We supply machine builders who make handling cells for food, pharmaceutical and electronics plants. They need a sealed six-axis industrial arm that picks up to 25 kg, works in clean rooms and is washed down daily. Arms they can buy now trap dirt on the outside, or need jackets that tear. The arm runs two shifts from a separate cabinet with one 400 V amplifier per motor. The tool needs eight inputs, two outputs and one 6 mm air line.

The maker is a precision engineering works. It has no machine for generating curved bevel teeth, and fitters assemble by hand.

| Need | Target or limit |
|---|---|
| Volume | 400 a year |
| Payload | 25 kg |
| Reach, base axis to wrist centre | 1,853 mm |
| Load moment at the wrist / about the flange axis | 51 / 31 N m |
| Speed: base and shoulder / elbow | at least 180 / 230°/s |
| Speed: wrist roll and bend / flange | at least 360 / 700°/s |
| Travel: base / roll / bend / flange | at least ±150 / 180 / 130 / 240° |
| Repeatability | ±0.05 mm |
| Mass | at most 235 kg |
| Base on the floor, with fittings, without plugs | at most 480 x 400 mm |
| Sealing | IP67, daily wash |
| Clean room | ISO class 5 |
| Floor fixing | four M16 on a 300 mm square |
| Tool face | ISO 9409-1-50-4-M6 |
| Build cost, without cabinet | €18,000 |
| Tooling for the whole arm | €150,000 |

## Design

**What the load asks of each axis**

The 51 N m wrist moment puts 25 kg (245 N) 0.208 m beyond the wrist centre. I estimate the moving links at 52, 22, 14 and 3 kg, to be weighed.

| Axis | Needed | Rated |
|---|---|---|
| J2 | 245 x 1.985 = 486 N m, plus about 620 for the links | 1,220 |
| J3 | 245 x 1.08 = 265 N m, plus about 120 | 410 |
| J4 | 51 N m | 70 |
| J5 | 51 + 31/1.9 = 67 N m | 74 |
| J6 | 31 N m | 39 |

J1 carries no weight about its axis. Its 980 N m rated and 2,450 N m peak go into acceleration.

**Reach and a washable outside**

1. *Links.* The upper arm is 905 mm. The forearm is 865 mm long and 120 mm above J3, so 873 mm straight. With J2 75 mm ahead of the base axis, 75 + 905 + 873 = 1,853 mm.

2. *Motors inside.* A J2 motor on the outside of the cheek would add a 205 mm housing to wash round. Inside the arm's 380 mm drum it needs no housing of its own. J3 repeats this in the elbow.

3. *J1 motor in the pedestal.* In the turret, its leads would join the eleven cables, air line and earth lead that already twist through J1. It hangs 109 mm beside the axis instead, which leaves the centre free. Its 205 mm fit below a deck 222 mm up, so the base stays small.

4. *Castings.* A billet for the pedestal alone would weigh 0.383 x 0.343 x 0.331 x 2,700 = 117 kg, mostly swarf. Die-casting tools for links this large don't suit the tooling limit at 400 a year. Sand-cast A356 does, with 1.2° draft, 3 mm of stock and nominal walls of 9 mm (pedestal) down to 6 mm (forearm). At the upper arm's waist, J2's 3,060 N m peak gives about 3.06e6 x 83 / 22e6 = 12 MPa, against about 165 at yield in T6. The opened fork prongs still need a load test.

**Three large joints**

5. *Reducers.* J1 to J3 use bought cycloidal reducers whose own bearings carry the links. J1 has 85/24 x 36.75 = 130:1, J2 121:1 and J3 105:1. J2's and J3's motors ride on the links that they turn, so they make 120 and 104 turns for each turn of the joint. At 205, 205 and 260°/s the motors turn at 4,450, 4,100 and 4,510 rpm, under their 5,000.

6. *Fork bearings.* The reducer on the right locates each link. On the left, a hollow trunnion runs in a thin ball bearing whose inner ring can slide 1 mm, so the two sides don't fight. The harness passes through the trunnion.

7. *J1 stop.* A block under the turret meets a blade at ±171°. Peak torque gives 2,450/0.137 = 18 kN. On a 46 mm lever and a 16 x 28.8 mm root that is 370 MPa, in 42CrMo4 that yields at 750. A strike at speed bends the blade, which comes out by two screws from behind. At 205°/s and full reach the 25 kg alone brings 680 J, and each 10° of bend takes up 430. The whole arm's energy must be worked out before release, and the blade enlarged if it would crack.

**A slim wrist**

8. *J6 motor position.* In the head, its 152 mm length would push the flange well beyond 100 mm from the wrist centre. Each extra 100 mm adds 25 N m at J5, which has 7 to spare. Both wrist motors therefore lie in the forearm.

9. *Wrist gearing.* J3's reducer is 160 mm across, and a prong is 120 mm high. Three bought strain-wave units would work against the cost aim. I use spur and hypoid pairs made in-house. With no gear generator, the pinions are cylindrical and lathe-cut, and the ring teeth are milled to match. Ratios are 58.75:1 (J4), 60.6:1 (J5) and, with a 10:19 bevel pair, 32.3:1 (J6). The price is about 65% efficiency.

10. *Coupled axes.* J6's motor must also turn when J5 does. At 880 and 415°/s together it reaches 4,740 + 1,180 = 5,920 rpm, just under 6,000.

11. *Ring gear joint.* Eight class 12.9 M6 screws at 13.2 kN, with friction 0.12 at 17.5 mm radius, hold 222 N m, or 183 with the mesh's side force. J5 peaks at 135.

12. *Play.* The hypoid teeth are cut with 0.03 mm of play. At J5 that is 0.03/33.7 rad, or 0.09 mm at the flange if the load reverses. Lapping adds a little, and picked shims must then take it up to reach ±0.05 mm.

**Cables that twist**

13. J1 twists the bundle 170° over 0.26 m, or 654° a metre. Robot torsion cable rated ±450° over 0.5 m allows 900. Clamps just past each axis that the cables cross keep twist out of the plugs. Slack loops lie in the turret and arm, and acetal liners and hoods guide the trunnion corners.

**Keeping water out and grease in**

14. Lip seals close the joints, and a V-ring shields J1's collar. Most covers sit on 1 mm FKM squeezed to 0.8. The left shoulder, both fork covers and the hatch have long spans between screws, so they use 1.5 mm silicone sponge. Lands 1 mm high set its squeeze at 33%. Screws that the wash reaches are stainless 316, except the four floor anchors, which are blackened steel and must be watched for rust. As they keep the arm from tipping, they must become A4-80 stainless.

**Making**

- Links, wrist head and domed covers: A356, sand cast, milled, painted.
- Right prong, pinion carriers, gear cases, bearing plates, clamps, port block: 6061 milled from block. The prong is flat and bolts on, so the head can go in from the side.
- Motor flanges, trunnions, J4 hub, cable tube, clamp ring: C45, turned and drilled. Trunnions and hub have ground, hard-chromed tracks. The J4 seal ring is turned 6061.
- Gears and cross shaft: 16MnCr5, turned, teeth hobbed, milled or lathe-cut, case-hardened, fits ground.
- Tool flange, nose ring, seal sleeves: stainless 420, turned.
- Stop block and blade: milled 42CrMo4.
- Flat plates, J1's pinion washer and the shims that aren't standard: laser cut. Gaskets: steel-rule die. Junction board: four-layer FR4.
- Trunnion liners: turned acetal. Hoods: milled acetal.
- Bought: motors, three reducers, bearings, lip seals, connectors, cable bushes.

**Assembly and service**

1. Fit J1's reducer, V-ring and motor to the pedestal, then the turret, cable tube and stop blade.
2. Lay the harness upward as the arm grows, shutting each clamp round its bush in the open.
3. Lower the upper arm between the cheeks, push the reducer in from the right, plug the motor, then add clamp, trunnion, liner and hood from the left.
4. Mount the elbow the same way, and plug its motor through the hatch.
5. Put the head into the left prong, close it with the right one, and bolt the forearm to the J4 hub.
6. Fit the three hypoid drives, built aside: J4's through the hatch, the wrist's from the sides.
7. Fit connectors and covers, grease, leak test and master.

The covers, battery cells, stop blade and wrist drives come out with the robot standing. A wrist drive takes its brake along, so the tool must come off and the head be propped first. The J1 motor needs the robot lifted, and bolted to a stand before anyone reaches beneath. For the J2 or J3 motor, that link must be slung out of its fork.

**Check against the brief**

| Target | Verdict |
|---|---|
| 400 a year | process choices suit it; capacity to be tested |
| Two shifts; one amplifier per motor | amplifiers met, as each of the six motors has its own power lead; the lives of bearings, gears, seals and cables are to be worked out |
| 25 kg; 51 / 31 N m | to be tested: on estimated masses J3's rated torque passes by only about 6% and J2's by 10%, and J5's by 10% on an assumed efficiency, so the links must be weighed and the efficiency measured; bearings, gear teeth and fork prongs need a load test |
| Reach | met, 1,853 mm |
| Speeds | met: 205 / 260 / 415 / 880°/s |
| Travel | met: ±170 / 200 / 145 / 270°; the bare flange's corner sweeps at 105 mm in a slot 120 deep |
| Repeatability | to be tested |
| Mass | not shown: 210 kg is specified, against 235; the parts must be added up and the first arm weighed |
| Floor space | met, 421 x 343 mm over the battery box |
| IP67, class 5 | to be tested |
| No dirt traps outside | missed: cover screws sit in open counterbores, and 16 pad threads are open; they need sealed caps and plugs |
| M16 square, ISO flange | met: four 18 mm holes 300 mm apart; four M6 and a 6 mm dowel hole on a 50 mm circle |
| Tool lines | signals met, by a 24-pole socket on the elbow; air missed, as the 6 mm line ends in an M5 port on the forearm behind a 2.5 mm bore, (2.5/4)² = 39% of the tube's area. It needs a G1/8 port and fitting, with a wider hole for them in the rear cover, and the flow is still to be tested. From there both run outside to the tool and can trap dirt: will the buyer accept that? |
| Build cost, tooling | not costed, so quotes are needed; sand castings and in-house wrist gears serve them |

Only J1 has a hard stop. J2 and J3 could overrun and crush someone, so each needs one too; its strike load has to be worked out, and it may cost a few degrees of travel.

Still open: the sealed body sheds motor heat through its castings alone, so the motors' temperatures in steady work must be worked out before release. T6 treatment, impregnation and gear lapping must be arranged beyond the normal shop steps.

**Overrunning links, rusting anchors, a choked air port, dirt traps**

The model that follows doesn't yet have these changes, nor the service stand. The stops and anchors hold up its release; the port, caps and plugs can follow before the first delivery, and the stand before the first arm is built, as its bottom plate goes on from beneath with the arm complete.

design.py (build123d, millimetres) builds the pieces and their assembly, and ends with product, the parts list, where each made piece names the folder of its shop programs. Its other words: bodies: what moves as one, the first standing still; joins: how the copies of a body hold; joints: a tree, each at 0 in the pose drawn; couples: gears, screws, belts and cables; cables: drawn only; order: each copy with the way it comes from, and how far; show: about six seconds of the product at work; stands: false if it is held, hung or bolted down; mounted: what a wall, door or bench holds; yearly: how many are made in a year; spec: the ratings, loads, sizes and flows of such a product; drives: what moves each axis; tools: tool points with their payload. Part 1 of 6:

FILE: design.py
"""Sealed six-axis cleanroom arm: 25 kg payload, 1853 mm reach.

Each link is drawn in its own frame with the upper arm upright and the forearm level: x forward, y to the left, z up.
"""

import math
from bisect import bisect
from functools import cache
from itertools import accumulate
from typing import NamedTuple

from build123d import *


# Axes
SHOULDER_X, SHOULDER_Z = 75, 650
ARM_LENGTH, ELBOW_RISE, FOREARM_LENGTH, FLANGE_X = 905, 120, 865, 100
POSE = {"J1": -34, "J2": -40, "J3": 22, "J4": 5, "J5": 23, "J6": 0}
TRAVEL = {"J1": (-170, 170), "J2": (-100, 140), "J3": (-220, 83), "J4": (-200, 200), "J5": (-145, 145), "J6": (-270, 270)}
MID_TRAVEL = {axis: sum(ends) / 2 for axis, ends in TRAVEL.items()}

# Foundry and shop
DRAFT = 1.2
SLOPE = math.tan(math.radians(DRAFT))
STOCK = 3
LEAD_IN = 0.5
SLIP, WIDE_SLIP = 0.04, 0.1  # a pilot's clearance, off the shaft: under and over 100 mm
PRESS, THIN_PRESS = 0.03, 0.01  # a bearing's interference: in an aluminium seat, and on a journal or round a thin ring
BEARING_SLIP = 0.01  # of a journal in an inner ring that floats: g6
CUP_PRESS = 0.04  # of a drawn cup, which has no other hold
LINER_PRESS = 0.1  # the oversize of a plastic sleeve
DOWEL_SLOT = (0.02, 1)  # how much wider and longer a slot is than its dowel
GEAR_SLOT = (0.1, 1)  # the same in a gear, whose slot is milled soft and moves in the quench
CLAMP_GAP = 0.1  # under a ring that clamps a bearing
RING_SHIM, SHIM = 0.5, 0.3  # nominal: each is picked to set its gears' backlash
CORD, SEAL_WASHER = 1.5, 1
CORD_LEAD = 1.4 * CORD  # the chamfer that squeezes an O-ring by 18%
GASKET, GASKET_GAP = 1, 0.8
SPONGE, SPONGE_GAP = 1.5, 1  # the soft gasket of a cover with long spans between its screws, and the height of that cover's lands
LAND_D, LAND_RUN_OUT, SPONGE_WEB = {5: 8, 6: 10}, 22, 3  # a land by its screw, the cutter's room beyond the rim, and the least web beside a land
COVER_WALL = 4
WITNESS = (3, 1)  # the dimples that meet at an axis's zero: diameter, depth
PIPE_PLUG = (8, 1, 8)  # DIN 906: thread, pitch, length

# Metric screws: ISO 261, 273 and 4762
PITCH = {3: 0.5, 4: 0.7, 5: 0.8, 6: 1, 8: 1.25, 10: 1.5, 12: 1.75, 16: 2}
TAP_DRILL = {3: 2.5, 4: 3.3, 5: 4.2, 6: 5, 8: 6.8, 10: 8.5, 12: 10.2}
CLEAR = {3: 3.4, 4: 4.5, 5: 5.5, 6: 6.6, 8: 9, 10: 11, 12: 13.5, 16: 18}
HEAD_D = {3: 5.5, 4: 7, 5: 8.5, 6: 10, 8: 13, 10: 16, 12: 18, 16: 24}
COUNTERBORE = {3: 6.5, 4: 8, 5: 10, 6: 11, 8: 15, 10: 18, 12: 20, 16: 34}
SOCKET = {3: 2.5, 4: 3, 5: 4, 6: 5, 8: 6, 10: 8, 12: 10, 16: 14}
BUTTON = {3: (5.7, 1.65, 2), 4: (7.6, 2.2, 2.5), 5: (9.5, 2.75, 3), 6: (10.5, 3.3, 4), 8: (14, 4.4, 5)}  # ISO 7380: head, height, socket
KEY = {9: (3, 3, 1.8), 10: (3, 3, 1.8), 19: (6, 6, 3.5), 24: (8, 7, 4)}  # DIN 6885 by shaft: width, height, depth in the shaft

# Pedestal
FOOT_FRONT, FOOT_BACK, FOOT_HALF, FOOT_HIGH, FOOT_STOCK = 173, 210, 171.5, 26, 2
ANCHOR_HALF, ANCHOR_Z, ANCHOR_BOSS = 150, 33, 38
PEDESTAL_HIGH, PEDESTAL_SHOULDER, PEDESTAL_WALL, COLLAR_R = 331, 292, 9, 168
COLLAR_SKIRT = (156, 20)  # the collar is a full round for its seal, and a cone of this foot radius and height runs it into the flat front and the flanks
PEDESTAL_PLAN = [(165, 119, 20), (5, 200, 270), (-146, 126, -20), (-213.7, 126, 20)]
REAR_X, REAR_WALL, PLATE, PANEL_THICK = -206, 14, 3, 4
REAR_PLATE = (0, 148, 214, 272, 12)  # centre y, centre z, wide, high, corner
REAR_OPENING = (0, 128, 170, 184, 12)
FLOOR_OPENING = [(134, 92, 30), (5, 160, 240), (-183, 84, 16)]
FLOOR_RECESS, FLOOR_BORDER = 9, 17
DECK_LOW, DECK_TOP, CHAMBER_TOP, COLLAR_BORE = 222, 240, 276, 304
COLLAR_GROOVE, WEAR_RING = (312, 326, 7), (308, 334, 1)  # inside, outside, depth or thickness
REAR_PAD, REAR_PAD_Z, REAR_PAD_HOLES = (-184, 96, 32, 38, 6), 300, 20
STOP_R, STOP_FOOT, STOP_SUNK, STOP_STEP, STOP_LUG, STOP_HOLES = 137, (20, 84), 20, (40, 11), 17, 60  # the turret's block
STOP_WEDGE = 4.5  # the flanks of block and blade point at the axis, so they meet flat, at 171 degrees
STOP_X, STOP_Z, STOP_BOSS, STOP_WINDOW, STOP_RECESS = -203, 310, 136, (76, 20), 6  # in the back of the collar
BLADE_TIP, BLADE_THICK, BLADE_PILOT, BLADE_PLAY, BLADE_FLANGE, BLADE_HOLES = 128, 16, 20, 0.1, (132, 42, 16), 108

# Turret: a ball, cut by a side outline and by the gap between its cheeks
TURRET_LOW, TURRET_WALL, NECK_R, NECK_TOP, TURRET_EDGE, TURRET_RIM = 333, 8, 168, 413, 26, 9
BALL_CENTRE, BALL_R = (48, 0, 616), 304
CHEEK_R, CHEEK_IN, CHEEK_OUT, SHOULDER_COVER_OUT = 142, 193, 238, 280
TURRET_SIDE = [(-158, 300, 20), (143, 300, 20), (466, 410, -300), (SHOULDER_X, SHOULDER_Z, CHEEK_R), (-75, 375, 105)]
SHOULDER_COVER_X, SHOULDER_SCREW_R = 73, 123  # the covers stay within the turret's sweep of R320
SHOULDER_COVER = [(SHOULDER_COVER_X, SHOULDER_Z, 133), (-42, 536, 60), (36, 530, 96), (104, 498, 58)]
SHOULDER_CROWN = {-1: [(72, SHOULDER_Z, 66), (-20, 570, 24), (42, 555, 54), (90, 522, 24)], 1: [(58, SHOULDER_Z, 80), (-22, 562, 34), (40, 556, 60), (98, 524, 34)]}
DOME_PROFILE = [(0, 0), (0.07, 0.17), (0.22, 0.38), (0.44, 0.62), (0.7, 0.83), (0.95, 0.96), (1.15, 1)]  # shares of the way to the crown, and of its height
BOWL_FLOOR, BOWL_TILT, BOWL_CORNER = 458, 15, 84
BOWL_LIPS = [(-260, -50), (-112, 0), (112, 0), (260, -75)]  # along the floor, and its drop
LID_D, LID_OPENING, LID_PCD, LID_THICK, LID_RIM = 210, 178, 196, 6, 17
LID_BAND, LID_TAB = 6, 13  # of its gasket
PAD_Z, PAD_OUT, PAD_HOLES, PAD_R = 362, 200, 136, 20
BADGE = (130, 26, 5)

# Upper arm: rows of height, right, left, back, front, fullness
ARM_WALL, DRUM_R, DRUM_RING_R, DRUM_END = 7, 128, 136, 190
ARM_ROWS = [(20, -112, 176, -123, 123, 6), (100, -134, 176, -119, 111, 5.5), (180, -136, 168, -107, 91, 5), (265, -128, 154, -101, 76, 4.6),
            (350, -121, 143, -98, 67, 4.4), (440, -121, 139, -100, 64, 4.4), (520, -134, 147, -104, 67, 4.2), (600, -153, 157, -109, 72, 3.8),
            (690, -163, 163, -115, 80, 3.5), (780, -165, 165, -121, 92, 3.4), (830, -165, 165, -120, 98, 3.4)]
FORK_R, FORK_IN, FORK_OUT, ELBOW_COVER_OUT = 131, 134, 172, 207
FORK_SIDE = [(0, ARM_LENGTH, FORK_R), (-18, 662, 96), (0, 640, 79)]
FORK_BOSS = 14  # behind a cover screw's thread, slim enough for the cheek to feed it as it freezes
FORK_WINDOW = [(0, ARM_LENGTH, 113), (-70, 745, 30), (48, 745, 30)]
# The vee between the prongs, which takes the forearm at both ends of J3's travel: x, point, its radius, shoulders
CROTCH = [(-135, 447, 75, 620), (-35, 538, 72, 688), (0, 604, 36, 690), (20, 584, 36, 690), (94, 136, 36, 690)]
ARM_PAD_Z, ARM_PAD_OUT, ARM_PAD_HOLES = 215, 166, 36
ZERO_PLATE, ZERO_LINE, ZERO_HOLES, ZERO_PAD = (22, 50, 2), (14, 0.3), 36, (26, 56, 9)

# Elbow housing: rows of x, half width, bottom, top, fullness
ELBOW_WALL, ELBOW_R, ELBOW_END, NOSE_D, NOSE_X = 6, 126, 131, 160, 171
HUMP_ROWS = [(-121, 86, -4, 30, 4), (-114, 103, -12, 100, 4), (-92, 111, -20, 148, 4), (-52, 114, -16, 183, 4), (0, 113, 0, 200, 4), (50, 102, 2, 203, 3.4),
             (100, 90, 2, 203, 2.8), (135, 84, 12, 202, 2.3), (160, 81, 33, 200, 2.05), (180, 80, 40, 200, 2)]
HATCH_DISTANCE, HATCH_TILT, HATCH_RIM = 129, 45, 12
SILL_EDGE, SILL_LAND, SILL_LIP, SILL_RELIEF = -28, 8, 3, 156  # the hatch's lower edge, the gasket's land on it, its lip, and the width over which it is undercut
HATCH_WINDOW = [(139, 54, 40), (96, 93, 60), (10, 93, 60), (SILL_EDGE, 91, 16)]
HATCH_NOTCH_D, HATCH_NOTCH_AT = 40, (89, 72, 0)  # in the window's left corner
SOCKET_X, SOCKET_Z, SOCKET_Y, SOCKET_D = 139, 78, 104, 64
BELLY_DISTANCE, BELLY_TILT, BELLY_HALF = 108, 160, 100
FEED_WEB, FEED_WEB_DEPTH = (-38, -83, 50, 24, 4), 43  # joins the J3 motor flange's seat to the belly, so that a riser outside feeds it
ELBOW_PAD = (92, 0, 74, 78, 10)
ELBOW_PAD_Z, PAD_PITCH = 204, 50
OUTLET_X, OUTLET_Y, OUTLET_BOSS = 121, 104, 26

# Forearm, from the wrist centre: rows of x, half width, half height, half of the top flat, half of the flank, corner
FOREARM_BACK, FOREARM_SPLIT, FOREARM_STEP, FOREARM_WALL = -678, -370, -602, 6
FOREARM_ROWS = [(-684, 79, 79, 33, 33, 70), (-668, 79, 79, 33, 33, 70), (-635, 94, 79, 62, 33, 30), (-590, 94, 73, 68, 33, 18), (-540, 94, 62, 72, 33, 14), (-510, 94, 60.5, 72, 33, 14)]
FOREARM_HALF, FOREARM_SIDE, PRONG_JOINT, PRONG_TIP = 60, 62, 40, 73
SLOT_HALF, SLOT_BACK, PRONG_BOSS_D, PRONG_BOSS_IN = 46, -120, 84, 35
WRIST_COVER_OUT, BULGE_OUT, BULGE_HALF, BULGE_NOSE = 80, 94, 33, (-130, -166)
WRIST_COVER_HOLES = [(59, 28), (-26, 52), (-64, 52), (-140, 52), (-227, 52), (-361.5, 52)]
BULGE_HOLES = [(-345, 24)]
REAR_COVER_HOLES = [(-378.5, 52), (-517, 52), (-581, 52)]
PORT_BOX, PORT_BOX_OUT, PORT_BOX_RAMP = (-448, 0, 104, 62, 8), 116, 26
PORT_Y, PORT_SIZE, PORT_HOLES = 104.5, (19, 62, 14), 34
FOREARM_PAD, FOREARM_PAD_Z = (-368, 14, 68, 68, 9), 63
MOTOR_WINDOW, REAR_WINDOW = [(-165, 47.5, 7), (-208, 47.5, 7), (-218, 43, -10), (-360, 43, 8)], (-486, 0, 190, 86, 12)
PRONG_FLOOR, CHANNEL_FLOOR, CHANNEL_HALF, TAIL_FLOOR, COVER_ROOF = 53.5, 48, 15, 43.5, 76.8
PRONG_SLOPE = [(PRONG_TIP - 3, 44, 20), (18, FOREARM_HALF, 90)]
GREASE_WALL, PRONG_PLUG_X, PRONG_MIDDLE = (103.5, 113.5), -45, 54

# Wrist head and flange
HEAD_R, HEAD_HALF, HEAD_FACE, HEAD_NOSE_D, HEAD_ROOM, HEAD_PLUG_Y = 52, 34, 70, 88, 61, 17
NOSE_RING_D, NOSE_RING_END, NOSE_RING_PCD = 90, 92, 79
TOOL_D, TOOL_PCD, TOOL_RECESS, TOOL_THICK = 63, 50, 31.5, 16  # ISO 9409-1-50-4-M6
TRUNNION_END, RING_PILOT, RING_PCD, RING_HUB, J6_RING_HUB = 60, 20, 35, 50, 46
RING_SCREWS, RING_SCREW_STEP = 8, 42  # on the J5 ring gear, in degrees apart; its pin stands in the gap that they leave
RING_PIN, RING_PIN_DEPTH = (5, 16), 10  # hardened, m6
RING_PIN_PRESS, RING_PIN_FIT = 0.02, 0.01  # its hole is reamed so much under size in the head, and ground so much over it, to F6, in the gear
RING_PILOT_PLAY = 0.06  # takes up the pin's place: 0.02 in the head and 0.005 in the gear, each way
CROSS_SEAT, CROSS_END, CROSS_PCD, RETAINER = 32, 62, 16, (38.5, 54, 3)
RETAINER_PCD, FLANGE_PCD, FLANGE_DOWEL_PCD = 48, 24, 30


class Motor(NamedTuple):
    """An AC servo motor with brake and encoder."""
    square: float
    pilot: float
    pcd: float
    screw: int
    flange: float
    shaft: float
    reach: float
    stator: float
    brake: float
    encoder: float
    collar: float  # where the pinion stops
    end_screw: int
    plug: int


class Pivot(NamedTuple):
    """A joint in a fork: reducer on the right, trunnion on the left. Places count outward from the middle."""
    motor: Motor
    ratio: int
    seat: float  # of the reducer's and the trunnion's flange
    pilot: float
    flange_d: float
    flange: float
    pcd: float
    screw: int
    carrier_d: float
    carrier_pcd: float
    carrier_screw: int
    carrier_end: float
    plate: tuple  # the motor flange's two faces
    plate_d: float
    plate_pcd: float
    plate_screw: int
    drum_end: float
    bearing: tuple
    seal: tuple


class Hypoid(NamedTuple):
    """The thread of a cylindrical pinion, which also shapes its ring gear's teeth."""
    starts: int
    pitch: float
    crest: float


class Bevel(NamedTuple):
    """One of two straight bevel gears at right angles."""
    teeth: int
    mate: int
    shift: float
    first_gap: float


# Motors, reducers and bearings
LARGE_MOTOR = Motor(130, 110, 145, 8, 14, 24, 42, 135, 42, 28, 8, 8, 23)
MEDIUM_MOTOR = Motor(90, 80, 100, 6, 11, 19, 36, 108, 33, 24, 6, 6, 17)
SMALL_MOTOR = Motor(60, 50, 70, 4, 6.5, 9, 15.5, 100, 30, 22, 3, 4, 12)
SHOULDER = Pivot(LARGE_MOTOR, 121, 215, 190, 226, 18, 209, 8, 160, 128, 12, 248, (140, 166), 220, 194, 10, DRUM_END, (120, 150, 16), (130, 160, 12))
FORK = Pivot(MEDIUM_MOTOR, 105, 152, 135, 160, 16, 148, 6, 112, 92, 8, 176, (92, 111), 165, 144, 8, ELBOW_END, (90, 115, 13), (100, 120, 10))
PILOT_LENGTH, TRUNNION_FLANGE, TRUNNION_BORE, ENCODER_PLUG = 3, 10, 66, 12
BEARING_FLOAT, SEAL_LEAD = 1, (7, 9.5)  # beside a support bearing's inner ring; a shaft's taper to DIN 3760, across and long
J1_SEAT, J1_PILOT, J1_FLANGE_D, J1_FLANGE_TOP, J1_CASE_PCD = 300, 200, 250, 322, 228
J1_OUTPUT_D, J1_OUTPUT_TOP, J1_OUTPUT_PCD, J1_WEB_TOP, J1_RATIO = 176, 358, 140, 376, 36.75
J1_INPUT_D, J1_INPUT_Z, J1_INPUT_PCD = 90, 264, 105
J1_SEAL, TUBE_SEAL = (200, 230, 12), (65, 80, 8)
J4_BEARING, J4_SEAL, J4_TAIL_BEARING, J4_TAIL_SEAL = (90, 130, 16), (100, 120, 8), (35, 47, 7), (35, 47, 4)
J5_BEARING, J5_SEAL, CROSS_BEARING = (55, 72, 9), (60, 72, 5), (25, 42, 9)
J6_BEARING, J6_SEAL = (45, 70, 10), (50, 62, 5)
PINION_BEARING, NEEDLE_BEARING, NOSE_BEARING = (10, 30, 9), (15, 21, 16), (15, 21, 12)
NOSE_CUP_DEPTH, NOSE_END_PLAY = 9.3, 0.3  # the least depth inside a BK1512, and what the pinion's nose stays off its closed end
PINION_SHIM, CROSS_SHIM, BEVEL_SHIM = (22, 29.9), (25.1, 35), (45.1, 55)  # DIN 988
J4_BEARING_X, J4_HUB_PCD, J4_RING_PCD, J4_SEAL_RING_PCD = 157, 74, 48, 145
TUNNEL_X, TUNNEL_D, TUNNEL_PILOT, TUNNEL_PCD = 15, 100, 104, 118
HUB_D, HUB_END, HUB_PILOT, HUB_BORE = 60, 20, 56, 28

# Gears: module, the motor's pinion, the wheel
J1_SPUR, J4_SPUR, J5_SPUR, J6_SPUR = (2, 24, 85), (1, 28, 70), (0.7, 26, 67), (0.7, 38, 55)
BACKLASH = 0.08
# The hypoid pairs have a cylindrical pinion, as a lathe cuts it; each ring's teeth are the envelope of its pinion's
SLOW_PAIR, FAST_PAIR = Hypoid(2, 4.5, 1.25), Hypoid(4, 5, 1.4)  # J4 and J5; J6
RING_TEETH, RING_D, RING_INSIDE, RING_THICK, RING_RELIEF, GAP_DEPTH = 47, 96, 72, 6.9, 3.1, 2.9
PINION_D, PINION_DEPTH, FLANK_ANGLE = 21, 2.95, 25
PINION_OFFSET, PINION_LIFT, PINION_TEETH = 30, 7.8, (18, 44)
FINE_PLAY, CROWNING = 0.03, 0.006
J4_RING_X, J4_PINION_SEAT, J4_MOTOR_FACE, J4_MOTOR_ANGLE = 5, 50, 66, 169
WRIST_RING_Y, WRIST_PINION_SEAT, WRIST_MOTOR_FACE, WRIST_MOTOR_ANGLE, DRIVE_SLANT = 68.8, 153, 197.5, 157, 9
BEVEL_PINION, BEVEL_WHEEL = Bevel(10, 19, 0.35, 18), Bevel(19, 10, -0.35, 90)
BEVEL_MODULE, BEVEL_FACE, BEVEL_HUB, BEVEL_BORE, BEVEL_WEB = 3, 10, 52, 35, 50

LOCK_WASHER = (8.4, 13, 0.8)  # under the J1 pinion's screw, pressed flat
J1_TEETH, SPUR_FACE, GEAR_PLATE, GEAR_PLATE_PCD = (246, 264), 8, 6, 38
J4_WHEEL_END, J4_NUT, J4_CASE_END, WRIST_WHEEL_END, WRIST_NUT = 82, 81, 86.5, 190, 186
PINION_SHAFT, PINION_THREAD, J4_KEY, WRIST_KEY = 15, 8, 10, 12
NEEDLE_SEATS, J4_NOSE_SEAT = (47, 82), 48  # where the needle bearings begin
CARRIER_NOSE, CARRIER_TAIL, WAIST, WAIST_SEAL = 12.5, 17, 10, 3  # half heights, and the seal's thickness
EAR_THICK, EAR_OFFSET, EAR_SCREWS, EAR_DOWEL = 7, 21.5, (76, 129), 90

# Harness
CLAMP_BORE, CLAMP_JAW, CLAMP_EAR, JAW_SCREWS, JAW_SEAT = 48, 10, 6, 57, 11
BUSH_WAIST, BUSH_SHOULDER, CABLE_PITCH = 54, (58, 2), 11  # free: a clamp squeezes the waist by 11%
CLAMP_HOLES, CLAMP_THICK, CLAMP_RISE = 84, 6, 3  # J1's clamps: the ears' holes and thickness, and the jaws' height over the seat
DRUM_CLAMP_HOLES, DRUM_CLAMP_THICK, DRUM_CLAMP_RISE = 76, 5, 20  # a drum's clamp passes through its support bearing
LUG_DEPTH, LUG_ANGLE = 10, 45  # its lugs lie so far behind that bearing
LINER_BORE, LINER_FLANGE, TRUNNION_NECK = 60, (100, 3), 16
HOOD_HIGH, HOOD_ROOF, HOOD_WALL, HOOD_REACH, HOOD_GRIP = 35, 3, 6, 47, 27
LIMITER, LIMITER_HEAD, LIMITER_HOLE = (5.5, 7), (9.5, 1), 7.5  # the steel sleeve round a hood's screw: bore and outside, its head, and its hole in the acetal
CLIP_X, CLIP_SEAT, CLIP_REACH = -520, 10, 21
CLIP_BORE, CLIP_STEP = 15.2, 69  # as fitted: J4's five cables lie tight together, so many degrees apart, and press into the lining of a 14 mm clip
CLAMP_DROP = 100  # of the pedestal's clamp below the deck, for J1 to twist the harness over
CONNECTOR, CONNECTOR_HOLES, CONNECTOR_WINDOW = (43, 113, 29), (32, 103), (35, 86)  # heavy-duty bulkhead housing, size 16B
CONNECTOR_Y, CONNECTOR_Z, SERVICE_Y, SERVICE_Z = 62, 135, 30, 52
BATTERY_BOX, BATTERY_HOLES, CELL = (64, 116, 32), (44, 128), (26.2, 50)  # IEC R14 cells
BOARD, BOARD_HOLES, BOARD_X, STANDOFF = (64, 110, 1.6), (56, 102), 89, 9
CABLES = {"J2 encoder": 5, "J4 encoder": 5, "J3 encoder": 5, "tool signal": 6, "J2 power": 12, "J4 power": 6, "air": 6, "J3 power": 9,
          "J5 encoder": 5, "J5 power": 6, "J6 power": 6, "J6 encoder": 5}  # in the order of the bushes' holes
EARTH_HOLE, BUSH_LENGTH = (0, -20, 4), CLAMP_JAW + 2 * BUSH_SHOULDER[1]
LOOP_Z, LOOP_DIP, LOOP_HALF, LOOP_BACK, BELLY_Y, BELLY_Z = 445, 26, 110, -116, -20, 290  # the slack loops of J2 and J3
BOARD_PLUGS, BOARD_PLUG_PITCH, BOARD_PLUG_HIGH = 17, 15, 9


X, Y, Z = Vector(1, 0, 0), Vector(0, 1, 0), Vector(0, 0, 1)
LEFT, RIGHT = 1, -1


# ---------------------------------------------------------------- Outlines and lofted bodies


def at_x(x):
    """A plane across X, drawn in (y, z)."""
    return Plane.YZ.offset(x)


def at_y(y):
    """A plane across Y, drawn in (x, z)."""
    return Plane.XZ.offset(-y)


def at_z(z):
    return Plane.XY.offset(z)


def belt(circles, grow=0):
    """The face inside a belt laid anticlockwise round circles (x, y, radius); a negative radius is a hollow corner."""
    circles = [(Vector(x, y), r + grow) for x, y, r in circles]
    normals = []
    for (a, ra), (b, rb) in zip(circles, circles[1:] + circles[:1]):
        normals.append((b - a).normalized().rotate(Axis.Z, -math.degrees(math.acos((ra - rb) / (b - a).length))))
    edges = []
    for k, (centre, r) in enumerate(circles):
        ahead, ahead_r = circles[(k + 1) % len(circles)]
        start, end = centre + normals[k - 1] * r, centre + normals[k] * r
        edges += [Edge.make_tangent_arc(start, Z.cross(normals[k - 1]), end), Edge.make_line(end, ahead + normals[k] * ahead_r)]
    return Face(Wire(edges))


def corners(points):
    """The circles that round a polygon's corners (x, y, radius), for belt()."""
    circles = []
    for k, (x, y, r) in enumerate(points):
        here = Vector(x, y)
        back, ahead = [(Vector(*points[i % len(points)][:2]) - here).normalized() for i in (k - 1, k + 1)]
        centre = here + (back + ahead).normalized() * (abs(r) / math.sin(math.radians(back.get_angle(ahead)) / 2))
        circles.append((centre.X, centre.Y, r))
    return circles


def both_sides(half):
    """An outline from its upper half, listed from right to left."""
    return half + [(x, -y, r) for x, y, r in reversed(half)]


def frame(x, y, wide, high, corner):
    """The circles of a rounded rectangle."""
    return [(x + i * (wide / 2 - corner), y + j * (high / 2 - corner), corner) for i, j in ((1, 1), (-1, 1), (-1, -1), (1, -1))]


def disc(d, x=0, y=0):
    return Face(Wire.make_circle(d / 2, Plane((x, y, 0))))


def band(circles, outer, inner):
    """The strip between two offsets of an outline."""
    return Face(belt(circles, outer).outer_wire(), [belt(circles, inner).outer_wire()])


def stack(plane, circles, *levels):
    """A solid ruled through offsets of one outline: levels are (height, growth)."""
    return Solid.make_loft([(plane(height) * belt(circles, grow)).outer_wire() for height, grow in levels], ruled=True)


def drafted(plane, circles, start, end, grow=0):
    """An outline drawn from start to end, narrowing by the draft."""
    return stack(plane, circles, (start, grow), (end, grow - abs(end - start) * SLOPE))


def drafted_both(plane, circles, half, grow=0):
    """An outline drawn both ways from a parting at 0."""
    return stack(plane, circles, (-half, grow - half * SLOPE), (0, grow), (half, grow - half * SLOPE))


def prism(face, way):
    return Solid.extrude(face, way)


def spun(profile, axis=Z, origin=(0, 0, 0)):
    """A solid of revolution from (diameter, position) corners."""
    plane = Plane(origin, z_dir=axis)
    return Solid.revolve(Face(Wire.make_polygon([plane.from_local_coords((d / 2, 0, at)) for d, at in profile])), 360, Axis(origin, axis))


def rod(d, start, end, axis=Z, origin=(0, 0, 0), draft=0):
    return spun([(0, start), (d, start), (d - 2 * abs(end - start) * math.tan(math.radians(draft)), end), (0, end)], axis, origin)


def block(x0, x1, y0, y1, z0, z1):
    return Solid.make_box(abs(x1 - x0), abs(y1 - y0), abs(z1 - z0), Plane((min(x0, x1), min(y0, y1), min(z0, z1))))


def ridged(place, reach, pull, stock=STOCK):
    """All that lies beyond the stock on a face parallel to the pull: the stock rises to a ridge at the parting."""
    plane = Plane(place.position, x_dir=pull, z_dir=way_of(place))
    edge = [(-reach, stock), (0, stock + reach * SLOPE), (reach, stock), (reach, 800), (-reach, 800)]
    return prism(Face(Wire.make_polygon([plane.from_local_coords((u, -600, w)) for u, w in edge])), plane.y_dir * 1200)


def section(x, y0, y1, z0, z1, n):
    """The outline across X at x; n: 2 an ellipse, 4 full. Both halves lean in from the parting at z = 0."""
    y, half, edges = (y0 + y1) / 2, (y1 - y0) / 2, []
    for high in (z1, z0):
        lean = 1.5 * SLOPE * abs(high)
        turns = [k * math.pi / 400 for k in range(401)]
        rise = [abs(math.sin(t)) ** (2 / n) if 0 < k < 400 else 0 for k, t in enumerate(turns)]
        fine = [Vector(x, y + (half - lean * r) * math.copysign(abs(math.cos(t)) ** (2 / n), math.cos(t)), high * r) for t, r in zip(turns, rise)]
        run = [0, *accumulate((b - a).length for a, b in zip(fine, fine[1:]))]
        marks = [(bisect(run, s := run[-1] * k / 12) - 1, s) for k in range(1, 12)]
        points = [fine[0], *(fine[i] + (fine[i + 1] - fine[i]) * ((s - run[i]) / (run[i + 1] - run[i])) for i, s in marks), fine[-1]]
        ways = [Vector(0, -lean, way * high).normalized() * (run[-1] / 12) for way in (1, -1)]
        edges.append(Edge.make_spline(points, ways, parameters=list(range(13)), scale=False))
    return Wire(edges)


def even(rows, count):
    """Rows at even steps, on curves that pass through the given ones and never overshoot them."""
    steps = [math.hypot(b[0] - a[0], max(abs(v - u) for u, v in zip(a[1:5], b[1:5]))) for a, b in zip(rows, rows[1:])]
    rates = [[(v - u) / h for u, v in zip(a, b)] for a, b, h in zip(rows, rows[1:], steps)]
    slopes = [rates[0], *([2 * p * q / (p + q) if p * q > 0 else 0 for p, q in zip(a, b)] for a, b in zip(rates, rates[1:])), rates[-1]]
    out = []
    for i in range(count):
        s, k = i * sum(steps) / (count - 1), 0
        while k < len(steps) - 1 and s > steps[k]:
            s, k = s - steps[k], k + 1
        t, h = s / steps[k], steps[k]
        out.append([(1 + 2 * t) * (1 - t) ** 2 * a + t * (1 - t) ** 2 * h * p + t * t * (3 - 2 * t) * b + t * t * (t - 1) * h * q
                    for a, b, p, q in zip(rows[k], rows[k + 1], slopes[k], slopes[k + 1])])
    return out


def flowing(rows, at, wall=0, count=16):
    """A smooth solid along the X of plane at, through rows (x, y0, y1, z0, z1, n); with a wall, the room inside it."""
    if wall:
        near = [(rows[max(k - 1, 0)], rows[min(k + 1, len(rows) - 1)]) for k in range(len(rows))]
        rows = [(r[0], *(r[i] + wall * math.hypot(1, (b[i] - a[i]) / (b[0] - a[0])) * (1 if i % 2 else -1) for i in range(1, 5)), r[5]) for r, (a, b) in zip(rows, near)]
    return Solid.make_loft([at * section(*row) for row in even(rows, count)])


def cut(*solids):
    add(list(solids), mode=Mode.SUBTRACT)


def keep(solid):
    add(solid, mode=Mode.INTERSECT)


# ---------------------------------------------------------------- Machined features
# Each is cut from the part being built, and listed in FEATURES for that piece's programs.

FEATURES = []


def spot(point, way):
    """The mouth of a hole, or the seat of a screw: its z points out of the metal."""
    return Location(Plane(point, x_dir=X if abs(way.X) < 0.5 else Y, z_dir=way))


def bolt_circle(centre, pcd, count, start=0):
    return [centre * Rot(0, 0, start + 360 * k / count) * Pos(pcd / 2, 0, 0) for k in range(count)]


def raised(places, height):
    return [place * Pos(0, 0, height) for place in places]


def way_of(place):
    return Plane(place).z_dir


def milled(floor, up, height, walls=True):
    """Mills away what stands on a face, up to a height; without walls it only faces."""
    cut(*[prism(face, up * height) for face in floor.faces()])
    FEATURES.append(dict(kind="pocket" if walls else "face", floor=floor, up=up, height=height))


def faced(place, d, height=STOCK + 3, inside=0):
    """Faces a round pad or ring down to the place."""
    ring = Face(Wire.make_circle(d / 2), [Wire.make_circle(inside / 2)] if inside else [])
    milled(place * ring, way_of(place), height, walls=False)


def bored(mouth, d, depth, cored=0, fit=True, lead=LEAD_IN):
    """A flat-bottomed bore with a lead-in, opened from a cored diameter."""
    top = [(d + 2 * lead, 0), (d, -lead)] if lead else [(d, 0)]
    cut(mouth * spun([(0, 0), *top, (d, -depth), (0, -depth)]))
    FEATURES.append(dict(kind="bore", places=[mouth], up=way_of(mouth), d=d, depth=depth, cored=cored, fit=fit, lead=lead))


def spigot(root, d, height, around, above=0, lead=LEAD_IN):
    """Leaves a round spigot with a lead-in standing on the root, and clears a ring round it."""
    cut(root * spun([(d, 0), (around, 0), (around, height + above), (d - 2 * lead, height + above), (d - 2 * lead, height), (d, height - lead)]))
    FEATURES.append(dict(kind="spigot", places=[root], up=way_of(root), d=d, height=height, around=around, above=above, lead=lead))


def point_of(d, angle=140):
    return d / 2 / math.tan(math.radians(angle / 2))


def drilled(places, d, depth, above=0):
    cut(*[place * spun([(0, above), (d, above), (d, -depth), (0, -depth - point_of(d))]) for place in places])
    FEATURES.append(dict(kind="drill", places=places, up=way_of(places[0]), d=d, depth=depth, above=above))


def reamed(places, d, depth):
    pilot = round(d - 0.2, 1)
    cut(*[place * spun([(0, 0), (d, 0), (d, -depth), (pilot, -depth), (pilot, -depth - 1), (0, -depth - 1 - point_of(pilot))]) for place in places])
    FEATURES.append(dict(kind="ream", places=places, up=way_of(places[0]), d=d, depth=depth, pilot=pilot))


def tapped(places, m, depth):
    """Threads to a depth, drilled two pitches further."""
    core, deep = TAP_DRILL[m], depth + 2 * PITCH[m]
    cut(*[place * spun([(0, 0), (m, 0), (m, -depth), (core, -depth), (core, -deep), (0, -deep - point_of(core))]) for place in places])
    FEATURES.append(dict(kind="tap", places=places, up=way_of(places[0]), d=m, depth=depth, deep=deep))


def sunk(seats, d, height):
    """Counterbores or spot faces down to the seats."""
    cut(*[seat * rod(d, 0, height) for seat in seats])
    FEATURES.append(dict(kind="sink", places=seats, up=way_of(seats[0]), d=d, height=height))


def screw_holes(seats, m, grip, height=0):
    """Clearance holes under the screws' seats, counterbored from a height."""
    if height:
        sunk(seats, COUNTERBORE[m], height)
    drilled(seats, CLEAR[m], grip + 0.5)


def jigged(place, d, depth, thread=0, pitch=0, threaded=0):
    """A hole that is drilled, and perhaps tapped, in a jig."""
    mouth = [(thread, 1), (thread, -threaded), (d, -threaded)] if thread else [(d, 1)]
    cut(place * spun([(0, 1), *mouth, (d, -depth), (0, -depth - point_of(d, 118))]))
    FEATURES.append(dict(kind="jig", place=place, d=d, depth=depth, thread=thread, pitch=pitch, threaded=threaded))


def witness(point, way):
    jigged(spot(point, way), *WITNESS)


def pipe_port(place, depth):
    """A grease passage, closed flush by a pipe plug."""
    thread, pitch, length = PIPE_PLUG
    jigged(place, thread - pitch, depth, thread, pitch, length + 3)


def key_floor(shaft, z):
    return Location(Plane((shaft / 2 - KEY[shaft][2], 0, z), x_dir=Z, z_dir=X))


def keyseat(z, shaft, length):
    """A round-ended seat for a key along a shaft on Z, on its +X side."""
    width, _, depth = KEY[shaft]
    floor = key_floor(shaft, z)
    extrude(floor * key_outline(width, length), depth + 1, dir=X, mode=Mode.SUBTRACT)
    FEATURES.append(dict(kind="keyseat", places=[floor], up=X, width=width, length=length, depth=depth))


def key_outline(width, length):
    return belt([(way * (length - width) / 2, 0, width / 2) for way in (1, -1)])


def slotted(mouths, d, depth, play=DOWEL_SLOT):
    """Slots for dowels, each along its mouth's x, which is radial on a bolt circle: the flanks clock the piece, and a pilot or a second dowel places it."""
    wider, longer = play
    for mouth in mouths:
        milled(mouth * Pos(0, 0, -depth) * key_outline(d + wider, d + longer), way_of(mouth), depth)


def hole_and_slot(mouths, d, depth):
    """For two dowels: a reamed hole, and a slot that points at it."""
    first, second = mouths
    reamed([first], d, depth)
    slotted([Location(Plane(second.position, x_dir=second.position - first.position, z_dir=way_of(second)))], d, depth)


def keyway(shaft, start, end):
    width, height, depth = KEY[shaft]
    top = shaft / 2 + height - depth + 0.2
    cut(block(0, top, -width / 2, width / 2, start, end))
    FEATURES.append(dict(kind="keyway", width=width, top=top, start=start, end=end))


def plate(face, up, thickness):
    """A piece that is milled round its outline from a sawn block."""
    extrude(face, thickness, dir=up)
    FEATURES.append(dict(kind="plate", face=face, normal=up, thickness=thickness))


def steps(start, sizes):
    """The corners (diameter, z) of steps given as (diameter, end)."""
    return [(d, z) for (d, end), begin in zip(sizes, [start] + [end for _, end in sizes]) for z in (begin, end)]


def with_lead_ins(profile, lead):
    """Chamfers the square outer corners of a half section."""
    points, out = [Vector(d / 2, z) for d, z in profile], []
    for before, here, after in zip(points[-1:] + points, points, points[1:] + points[:1]):
        back, ahead = before - here, after - here
        if lead and here.X > 0 and ahead.cross(back).Z > 0 and abs(back.dot(ahead)) < 1e-6:
            size = min(lead, back.length / 2.5, ahead.length / 2.5)
            out += [here + back.normalized() * size, here + ahead.normalized() * size]
        else:
            out.append(here)
    return [(2 * point.X, point.Y) for point in out]


def revolved(profile, lead=LEAD_IN):
    """Revolves (diameter, z) corners about Z: up the outside, and down the inside."""
    profile = with_lead_ins(profile, lead)
    revolve(Face(Wire.make_polygon([(d / 2, 0, z) for d, z in profile])), Axis.Z)
    FEATURES.append(dict(kind="turn", profile=profile))


def turned(start, outside, inside=(), lead=LEAD_IN):
    """A stepped round piece; both lists are (diameter, end), from the start upward."""
    revolved(steps(start, outside) + steps(start, inside or [(0, outside[-1][1])])[::-1], lead)


def polar(radius, angle):
    return Vector(radius * math.cos(angle), radius * math.sin(angle))


def involute(module, teeth):
    """One flank of a 20 degree tooth, from the base or the root outward: (radius, angle from the tooth's middle)."""
    pressure = math.radians(20)
    pitch = module * teeth / 2
    base = pitch * math.cos(pressure)
    half = (math.pi * module - BACKLASH) / 4 / pitch + math.tan(pressure) - pressure
    low, high = max(base, pitch - 1.25 * module), pitch + 1.1 * module
    radii = [low + (high - low) * share for share in (0, 0.1, 0.3, 0.6, 1)]
    return [(r, half - math.tan(a := math.acos(base / r)) + a) for r in radii]


def hobbed(module, teeth, start, end):
    """Cuts spur teeth into a blank on Z, with one tooth on +X."""
    side, root = involute(module, teeth), module * (teeth / 2 - 1.25)
    step = 2 * math.pi / teeth
    one, other = [polar(r, a) for r, a in side], [polar(r, step - a) for r, a in side]
    foot = [polar(root, a) for a in (side[0][1] + 0.06 * step, step / 2, step - side[0][1] - 0.06 * step)]
    floor = [Edge.make_line(one[0], foot[0]), Edge.make_three_point_arc(*foot), Edge.make_line(foot[2], other[0])] if side[0][0] > root else [Edge.make_three_point_arc(one[0], foot[1], other[0])]
    gap = Face(Wire([Edge.make_spline(one), *floor, Edge.make_spline(other), Edge.make_line(other[-1], one[-1])]))
    cut(*[Rot(0, 0, 360 * k / teeth) * Pos(0, 0, start) * prism(gap, Z * (end - start)) for k in range(teeth)])
    FEATURES.append(dict(kind="hob", module=module, teeth=teeth, start=start, end=end))


def blend(part, radius, choose):
    """Rounds the edges of the part being built that the test picks."""
    fillet([edge for edge in part.edges() if choose(edge)], radius)


def flank(side, y, points):
    """Places on a left or right face, from (x, z) points."""
    return [spot((x, side * y, z), Y * side) for x, z in points]


def round_about(x, z, radius, angles):
    return [(x + radius * math.cos(math.radians(a)), z + radius * math.sin(math.radians(a))) for a in angles]


def above_and_below(points):
    return [(x, way * z) for x, z in points for way in (1, -1)]


def four_holes(place, wide, high):
    return [place * Pos(i * wide / 2, j * high / 2, 0) for i in (1, -1) for j in (1, -1)]


def motor_bolts(face, motor):
    return bolt_circle(face, motor.pcd, 4, 45)


def centres(spur):
    module, pinion, wheel = spur
    return module * (pinion + wheel) / 2


# ---------------------------------------------------------------- Pedestal

PLAN = corners(both_sides(PEDESTAL_PLAN))
FOOT = corners(both_sides([(FOOT_FRONT + FOOT_STOCK, FOOT_HALF, 18), (-FOOT_FRONT, FOOT_HALF, 18), (-FOOT_FRONT, 131, -8), (-FOOT_BACK - 2 * FOOT_STOCK, 131, 20)]))
OPENING = corners(both_sides(FLOOR_OPENING))
ANCHORS = [spot((i * ANCHOR_HALF, j * ANCHOR_HALF, ANCHOR_Z), Z) for i in (1, -1) for j in (1, -1)]
FLOOR_HOLES = [(120, 108), (143, 36), (42, 141), (-40, 141), (-113, 120), (-187, 86), (-191.5, 22)]
FLOOR_SCREWS = [spot((x, y, FLOOR_RECESS), -Z) for x, y in above_and_below(FLOOR_HOLES)]
REAR_HOLES = [(z, y) for z in (22, 274) for y in (32, 96)] + [(z, 96) for z in (85, 148, 211)]
REAR_SCREWS = [spot((REAR_X, y, z), -X) for z, y in above_and_below(REAR_HOLES)]
J1_MOTOR = spot((-centres(J1_SPUR), 0, DECK_LOW), Z)
J1_MOTOR_SEAT = J1_MOTOR * Rot(180, 0, 0)
J1_CASE_HOLES = bolt_circle(spot((0, 0, J1_SEAT), Z), J1_CASE_PCD, 12, 15)
DECK_CLAMP = spot((0, 0, DECK_LOW), -Z) * Rot(0, 0, 90)
J1_STOP = spot((STOP_X, 0, STOP_Z), -X)
STOP_OPENING = [(way * (STOP_WINDOW[0] - STOP_WINDOW[1]) / 2, 0, STOP_WINDOW[1] / 2) for way in (1, -1)]
BLADE_SCREWS = bolt_circle(J1_STOP, BLADE_HOLES, 2)
J1_INLET = spot((REAR_X, 0, 252), -X)  # for grease
INLET_BOSS, INLET_HOLE = 30, 18
REAR_PADS = [spot((REAR_PAD[0], side * REAR_PAD[1], REAR_PAD_Z), Z) for side in (LEFT, RIGHT)]
BOARD_POSTS = four_holes(spot((BOARD_X, 0, DECK_LOW + 4), -Z), *BOARD_HOLES)


def plan_between(low, high, wall=0):
    return drafted(at_z, PLAN, low, high, -wall - low * SLOPE)


@cache
def pedestal_skin():
    with BuildPart() as skin:
        add(drafted(at_z, FOOT, -STOCK, FOOT_HIGH))
        blend(skin, 3, lambda e: e.center().Z > FOOT_HIGH - 0.1)
        add(plan_between(FOOT_HIGH - 10, PEDESTAL_HIGH + STOCK))
        collar, top, (foot, rise) = 2 * COLLAR_R, PEDESTAL_HIGH + STOCK, COLLAR_SKIRT
        add(spun([(0, PEDESTAL_SHOULDER), (2 * foot, PEDESTAL_SHOULDER), (collar + 4, PEDESTAL_SHOULDER + rise), (collar + 4, top), (0, top)]))
        cut(spun([(collar - 2, PEDESTAL_HIGH + 5), (collar + 1, PEDESTAL_SHOULDER + 6), (collar + 12, PEDESTAL_SHOULDER), (600, PEDESTAL_SHOULDER - 4), (600, PEDESTAL_HIGH + 5)]))
        add(drafted(at_z, frame(STOP_X + 32, 0, 72, STOP_BOSS + 2, 3), PEDESTAL_SHOULDER - 8, top))
        add([place * rod(ANCHOR_BOSS, -15, STOCK, draft=3) for place in ANCHORS])
        add([place * drafted(at_z, frame(0, 0, *REAR_PAD[2:]), -14, STOCK) for place in REAR_PADS])
    return skin.part


@cache
def pedestal_room():
    """The motor room, the gear chamber above the deck, and their openings"""
    with BuildPart() as room:
        add(plan_between(FOOT_HIGH - 2, CHAMBER_TOP, PEDESTAL_WALL))
        keep(block(REAR_X + REAR_WALL, 300, -300, 300, 0, 400))
        cut(block(-200, 300, -300, 300, DECK_LOW + 6, DECK_TOP), block(-200, -170, -300, 300, DECK_TOP - 1, 400))
        pad = LARGE_MOTOR.square + 4
        cut(drafted(at_z, frame(J1_MOTOR.position.X, 0, pad, pad, 12), DECK_TOP, DECK_LOW - STOCK), rod(104, DECK_LOW - STOCK, DECK_TOP - 1))
        cut(*[post * rod(14, -4, 2) for post in BOARD_POSTS])
        add(stack(at_z, OPENING, (-STOCK - 1, 0), (FOOT_HIGH, 0)))
        add(stack(at_z, OPENING, (-STOCK - 1, FLOOR_BORDER - STOCK), (FLOOR_RECESS - STOCK, FLOOR_BORDER - STOCK)))
        add(stack(at_x, frame(*REAR_OPENING), (REAR_X - 14, 0), (REAR_X + REAR_WALL + 1, 0)))
        add(stack(at_x, frame(0, J1_INLET.position.Z, REAR_OPENING[2], 24, 8), (REAR_X - 14, 0), (-181, 0)))
        cut(J1_INLET * rod(INLET_BOSS, -30, 20))
        add(rod(LARGE_MOTOR.pilot - 2 * STOCK, DECK_LOW - 10, DECK_TOP + 1, origin=(J1_MOTOR.position.X, 0, 0)))
        add(rod(TUBE_SEAL[0] - STOCK, DECK_LOW - 10, DECK_TOP + 1))
        seat, bore = J1_SEAT + STOCK, J1_PILOT - 2 * STOCK
        add(spun([(0, CHAMBER_TOP - 1), (bore, CHAMBER_TOP - 1), (bore, seat), (COLLAR_BORE - 8, seat), (COLLAR_BORE - 2, seat + 3), (COLLAR_BORE, PEDESTAL_HIGH + 5), (0, PEDESTAL_HIGH + 5)]))
    return room.part


def clamp_holes(place, pcd=CLAMP_HOLES):
    return bolt_circle(place, pcd, 2)


def stop_outline(grow=0):
    return belt(frame(0, 0, *STOP_FOOT, 6.5), grow)


def stop_holes(foot):
    return bolt_circle(foot, STOP_HOLES, 2, 90)


def stop_seat(floor):
    """The pocket that keys the J1 stop block"""
    milled(floor * stop_outline(SLIP), way_of(floor), STOP_SUNK + STOCK + 1)
    tapped(stop_holes(floor), 10, 23)


def blade_seat():
    """The window that the stop blade goes in by, with a recess for its gasket: the flange bears on metal"""
    milled(J1_STOP * belt(frame(0, 0, STOP_BOSS + 30, BLADE_FLANGE[1] + 4, 11)), -X, STOCK + 2)
    milled(J1_STOP * Pos(0, 0, -GASKET_GAP) * belt(STOP_OPENING, STOP_RECESS), -X, GASKET_GAP)
    depth = -STOP_X - BLADE_TIP + 2
    milled(J1_STOP * Pos(0, 0, -depth) * belt(STOP_OPENING), -X, depth)
    tapped(BLADE_SCREWS, 12, 27)

def make_pedestal():
    with BuildPart() as pedestal:
        add(pedestal_skin())
        cut(pedestal_room())
        # Foot, bottom plate and motor seat
        milled(at_z(0) * Face(belt(frame(-20, 0, 410, 2 * FOOT_HALF + 24, 20)).outer_wire(), [belt(OPENING, -20).outer_wire()]), -Z, STOCK + 3, walls=False)
        milled(at_z(FLOOR_RECESS) * band(OPENING, FLOOR_BORDER, -12), -Z, FLOOR_RECESS)
        milled(at_z(FOOT_HIGH + 1) * belt(frame(FOOT_FRONT + 12, 0, 24, 2 * FOOT_HALF + 14, 11)), -Z, FOOT_HIGH + 1)  # the foot's locating face
        tapped(FLOOR_SCREWS, 5, 9.5)
        pad = LARGE_MOTOR.square + 8
        milled(at_z(DECK_LOW) * belt(frame(J1_MOTOR.position.X, 0, pad, pad, 14)), -Z, STOCK + 1, walls=False)
        faced(DECK_CLAMP, 112, STOCK + 1)
        tapped(motor_bolts(J1_MOTOR_SEAT, LARGE_MOTOR), LARGE_MOTOR.screw, 13)
        tapped(clamp_holes(DECK_CLAMP), 5, 7.5)
        sunk(BOARD_POSTS, 10, 2)
        tapped(BOARD_POSTS, 3, 7)
        bored(J1_MOTOR_SEAT, LARGE_MOTOR.pilot, DECK_TOP - DECK_LOW + 1, cored=LARGE_MOTOR.pilot - 2 * STOCK)
        # Collar, reducer seat and tube seal
        faced(spot((0, 0, PEDESTAL_HIGH), Z), 2 * COLLAR_R + 30, inside=COLLAR_BORE - 30)
        faced(spot((0, 0, J1_SEAT), Z), J1_FLANGE_D + 4, STOCK + 1, inside=J1_PILOT - 40)
        bored(spot((0, 0, J1_SEAT), Z), J1_PILOT, J1_SEAT - CHAMBER_TOP + 1, cored=J1_PILOT - 2 * STOCK, lead=CORD_LEAD)
        tapped(J1_CASE_HOLES, 10, 15.5)
        milled(at_z(PEDESTAL_HIGH) * belt(frame(STOP_X + 18, 0, 70, STOP_BOSS + 20, 12)), Z, STOCK + 3, walls=False)
        inside, outside, deep = COLLAR_GROOVE
        milled(at_z(PEDESTAL_HIGH - deep) * Face(disc(outside).outer_wire(), [disc(inside).outer_wire()]), Z, deep)
        witness((-COLLAR_R - 4, 0, PEDESTAL_HIGH), Z)
        for pad in REAR_PADS:
            milled(pad * belt(frame(0, 0, *REAR_PAD[2:]), 3), Z, STOCK + 1, walls=False)
        tapped([hole for pad in REAR_PADS for hole in bolt_circle(pad, REAR_PAD_HOLES, 2, 90)], 6, 10)
        bored(spot((0, 0, DECK_TOP), Z), TUBE_SEAL[1], TUBE_SEAL[2], cored=TUBE_SEAL[0] - STOCK, lead=0)
        bored(spot((0, 0, DECK_TOP - TUBE_SEAL[2]), Z), TUBE_SEAL[0] + 3, 11, cored=TUBE_SEAL[0] - STOCK, fit=False, lead=0)
        screw_holes(ANCHORS, 16, ANCHOR_Z)
        sunk(ANCHORS, ANCHOR_BOSS + 2, STOCK + 1)
        # Connector plate and stop blade
        milled(at_x(-FOOT_BACK) * belt(frame(0, 0, 320, 44, 11)), -X, 2 * FOOT_STOCK + 1, walls=False)
        milled(at_x(REAR_X) * belt(frame(0, 165, 320, 310, 12)), -X, 9)
        tapped(REAR_SCREWS, 5, 9)
        tapped([J1_INLET], 8, 13)
        drilled([J1_INLET], 5, 38)
        blade_seat()
    return pedestal.part


# ---------------------------------------------------------------- Turret

LID = spot((0, 0, BOWL_FLOOR), Z) * Rot(0, BOWL_TILT, 0)
LID_SCREWS = bolt_circle(LID, LID_PCD, 6, 30)
J1_OUTPUT_BOLTS = bolt_circle(spot((0, 0, J1_WEB_TOP), Z), J1_OUTPUT_PCD, 9)
TUBE_FLANGE = spot((0, 0, J1_WEB_TOP), Z)
TUBE_SCREWS = bolt_circle(TUBE_FLANGE, CLAMP_HOLES, 4)
J1_DOG = spot((STOP_R, 0, TURRET_LOW + STOP_SUNK), -Z)
J1_OUTLET = spot((-NECK_R, 0, TURRET_LOW + 18.5), -X)  # grease leaves above the reducer
TURRET_EARTH = spot((-J1_OUTPUT_PCD / 2, 0, J1_WEB_TOP), Z)
SHOULDER_HOLES = {RIGHT: round_about(SHOULDER_COVER_X, SHOULDER_Z, SHOULDER_SCREW_R, (-10, 40, 90, 135, 175)) + [(-91, 528), (20, 446), (134, 463), (172, 545)],
                  LEFT: round_about(SHOULDER_COVER_X, SHOULDER_Z, SHOULDER_SCREW_R, (-25, 15, 55, 95, 145)) + [(-63, 620), (96, 524), (2, 546)]}
SHOULDER_PLUGS = {RIGHT: [(40, 545)], LEFT: [(16, 597)]}
PAD_THREADS = {side: flank(side, PAD_OUT, [(PAD_HOLES / 2, PAD_Z), (-PAD_HOLES / 2, PAD_Z)]) for side in (LEFT, RIGHT)}
ZERO_MARK = spot((SHOULDER_X + 139, 208, SHOULDER_Z), X)


def zero_holes(mark):
    return bolt_circle(mark, ZERO_HOLES, 2, 90)


def pivot_face(side, y, x=0, z=0):
    return spot((x, side * y, z), Y * side)


def case_holes(pivot, side, x, z):
    return bolt_circle(pivot_face(side, pivot.seat, x, z), pivot.pcd, 16 if side == RIGHT else 8, 11.25 if side == RIGHT else 22.5)


def cheek_seat(pivot, side, x, z, outer, inner):
    """A cheek's recess, pilot and bolt ring for the reducer or the trunnion"""
    bored(pivot_face(side, outer, x, z), pivot.flange_d + 2, outer - pivot.seat, cored=pivot.pilot - 30, fit=False, lead=0)
    bored(pivot_face(side, pivot.seat, x, z), pivot.pilot, pivot.seat - inner + 1, cored=pivot.pilot - 2 * STOCK, lead=CORD_LEAD)
    tapped(case_holes(pivot, side, x, z), pivot.screw, pivot.screw + 6)


def cheek_core(pivot, side, x, z, outer, inner):
    seat, wide, bore = pivot.seat + STOCK, pivot.flange_d + 2 - 2 * STOCK, pivot.pilot - 2 * STOCK
    return spun([(0, inner - 2), (bore, inner - 2), (bore, seat), (wide, seat), (wide, outer + 8), (0, outer + 8)], Y * side, (x, 0, z))


def bowl_gap(grow=0):
    """The room between the turret's cheeks, with a floor that slopes to the front."""
    troughs = [at_x(x) * belt(frame(0, 400 + drop, 2 * CHEEK_IN, 800, BOWL_CORNER), grow) for x, drop in BOWL_LIPS]
    return LID * Solid.make_loft([trough.outer_wire() for trough in troughs], ruled=True)


def turret_body(wall=0):
    with BuildPart() as body:
        add(Solid.make_sphere(BALL_R - wall, Plane(BALL_CENTRE, x_dir=-Z, z_dir=Y)))
        keep(drafted_both(at_y, TURRET_SIDE, BALL_R + 10, -wall))
        fillet([edge for edge in body.faces().filter_by(GeomType.SPHERE).edges() if abs((edge @ 0.5).Y) > 1], TURRET_EDGE - wall)
    return body.part


@cache
def turret_bowl():
    """The ball with the gap between its cheeks, rounded along the rim."""
    with BuildPart() as bowl:
        add(turret_body())
        cut(bowl_gap())
        faces = bowl.faces()

        def sharp(edge):
            normals = [face.normal_at(edge @ 0.5) for face in faces if any(edge.is_same(other) for other in face.edges())]
            return len(normals) == 2 and normals[0].get_angle(normals[1]) > 35

        fillet([edge for edge in bowl.edges(Select.LAST) if sharp(edge)], TURRET_RIM)
    return bowl.part


@cache
def turret_skin():
    """The bowl with its neck, transport pads and seats, and stock on its cheeks and underside."""
    with BuildPart() as skin:
        add(turret_bowl())
        keep(block(-400, 400, -CHEEK_OUT - STOCK, CHEEK_OUT + STOCK, 0, 900))
        add(rod(2 * NECK_R, TURRET_LOW - 20, NECK_TOP).cut(bowl_gap(TURRET_RIM - 3)))
        pad = [(PAD_HOLES / 2, PAD_Z, PAD_R), (-PAD_HOLES / 2, PAD_Z, PAD_R)]
        add([stack(at_y, pad, (side * 120, 5), (side * (PAD_OUT + STOCK), 0)) for side in (LEFT, RIGHT)])
        cut(ridged(spot((0, 0, TURRET_LOW), -Z), 210, Y, STOCK / 2))
        add(LID * rod(LID_D + 4, -4, STOCK, draft=20))
        add(ZERO_MARK * drafted(at_z, frame(0, 0, *ZERO_PAD), -12, STOCK))
    return skin.part


@cache
def turret_room():
    """The hollow of the bowl and both cheeks, with its openings"""
    x, z = SHOULDER_X, SHOULDER_Z
    with BuildPart() as room:
        add(turret_body(TURRET_WALL))
        keep(block(-400, 400, 11 - CHEEK_OUT, CHEEK_OUT - 16, J1_OUTPUT_TOP + 4, 900))
        add(rod(2 * (NECK_R - TURRET_WALL - 5), TURRET_LOW + 12, NECK_TOP))
        cut(bowl_gap(TURRET_WALL), LID * block(-300, 300, -300, 300, 150, 500))
        add(stack(at_y, SHOULDER_COVER, (CHEEK_IN + TURRET_WALL + 12, -20), (CHEEK_OUT + 8, -20)))
        web = J1_WEB_TOP + STOCK
        cut(spun([(0, 300), (256, 300), (246, 361), (196, 363), (176, web), (0, web)]), LID * rod(LID_D + 6, -LID_RIM, 10))
        cut(rod(2 * 124, -CHEEK_IN - 2, -CHEEK_OUT, Y, (x, 0, z)), rod(2 * 121, CHEEK_IN + 2, SHOULDER.seat + STOCK, Y, (x, 0, z)))
        cut(J1_DOG * block(-22, 30, -52, 52, -13, 20), *[place * rod(24, -31, 0) for place in stop_holes(J1_DOG)], J1_OUTLET * block(-9, 9, -10, 10, -50, 0))
        cut(*[place * rod(20, -CHEEK_OUT + CHEEK_IN + 2, 10) for place in flank(LEFT, CHEEK_OUT, SHOULDER_HOLES[LEFT][-2:])])
        cut(*[place * rod(20, -18, 10) for place in flank(RIGHT, CHEEK_OUT, SHOULDER_HOLES[RIGHT][-4:])])
        add(LID * rod(LID_OPENING, -LID_RIM - 2, 12))
        add([cheek_core(SHOULDER, side, x, z, CHEEK_OUT, CHEEK_IN) for side in (LEFT, RIGHT)])
        seal, output = J1_SEAL[1] - 2 * STOCK, J1_OUTPUT_D - 2 * STOCK
        step, top = TURRET_LOW + 10, J1_OUTPUT_TOP - STOCK
        add(spun([(0, TURRET_LOW - 12), (seal, TURRET_LOW - 12), (seal, step), (output, step), (output, top), (TUBE_SEAL[0] - 6, top), (TUBE_SEAL[0] - 6, web + 2), (0, web + 2)]))
    return room.part


def make_turret():
    x, z = SHOULDER_X, SHOULDER_Z
    with BuildPart() as turret:
        add(turret_skin())
        cut(turret_room())
        # Underside: seal, reducer pilot and stop dog
        under = spot((0, 0, TURRET_LOW), -Z)
        faced(under, 2 * NECK_R + 40, STOCK + 6, inside=J1_SEAL[1] - 30)
        bored(under, J1_SEAL[1], J1_SEAL[2] + 1, cored=J1_OUTPUT_D - 30)
        bored(under * Pos(0, 0, -J1_SEAL[2] - 1), J1_PILOT + 4, 6, cored=J1_OUTPUT_D - 30, fit=False, lead=0)
        bored(under * Pos(0, 0, -J1_SEAL[2] - 7), J1_OUTPUT_D, J1_OUTPUT_TOP - TURRET_LOW - J1_SEAL[2] - 7, cored=TUBE_SEAL[0] - 30)
        bored(spot((0, 0, J1_OUTPUT_TOP), -Z), TUBE_SEAL[0], J1_WEB_TOP - J1_OUTPUT_TOP + STOCK + 1, cored=TUBE_SEAL[0] - 6, lead=0)
        stop_seat(J1_DOG)
        pipe_port(J1_OUTLET, NECK_R - J1_PILOT / 2 + 1)
        witness((-NECK_R, 0, TURRET_LOW + 6), -X)
        # Floor of the bowl
        faced(TUBE_FLANGE, 106, STOCK + 1, inside=40)
        screw_holes(J1_OUTPUT_BOLTS, 12, J1_WEB_TOP - J1_OUTPUT_TOP, STOCK + 1)
        tapped(TUBE_SCREWS, 5, 10)
        sunk([TURRET_EARTH], 22, STOCK + 1)
        jigged(TURRET_EARTH, TAP_DRILL[5], 12.5, 5, PITCH[5], 10.5)
        faced(LID, LID_D + 6, STOCK + 6, inside=LID_OPENING - 30)
        tapped(LID_SCREWS, 5, 11)
        # Cheeks and transport pads
        for side in (LEFT, RIGHT):
            milled(at_y(side * CHEEK_OUT) * belt(SHOULDER_COVER, 34), Y * side, STOCK + 3, walls=False)
            cheek_seat(SHOULDER, side, x, z, CHEEK_OUT, CHEEK_IN)
            tapped(flank(side, CHEEK_OUT, SHOULDER_HOLES[side]), 6, 11.5)
            milled(at_y(side * PAD_OUT) * belt([(PAD_HOLES / 2, PAD_Z, PAD_R + 2), (-PAD_HOLES / 2, PAD_Z, PAD_R + 2)]), Y * side, STOCK + 8, walls=False)
            tapped(PAD_THREADS[side], 12, 18)
        milled(at_y(CHEEK_IN - 2) * belt(frame(ZERO_MARK.position.X + 12, z, 24, 90, 11)), Y, CHEEK_OUT - CHEEK_IN + 2)
        tapped(zero_holes(ZERO_MARK), 4, 7.5)
    return turret.part
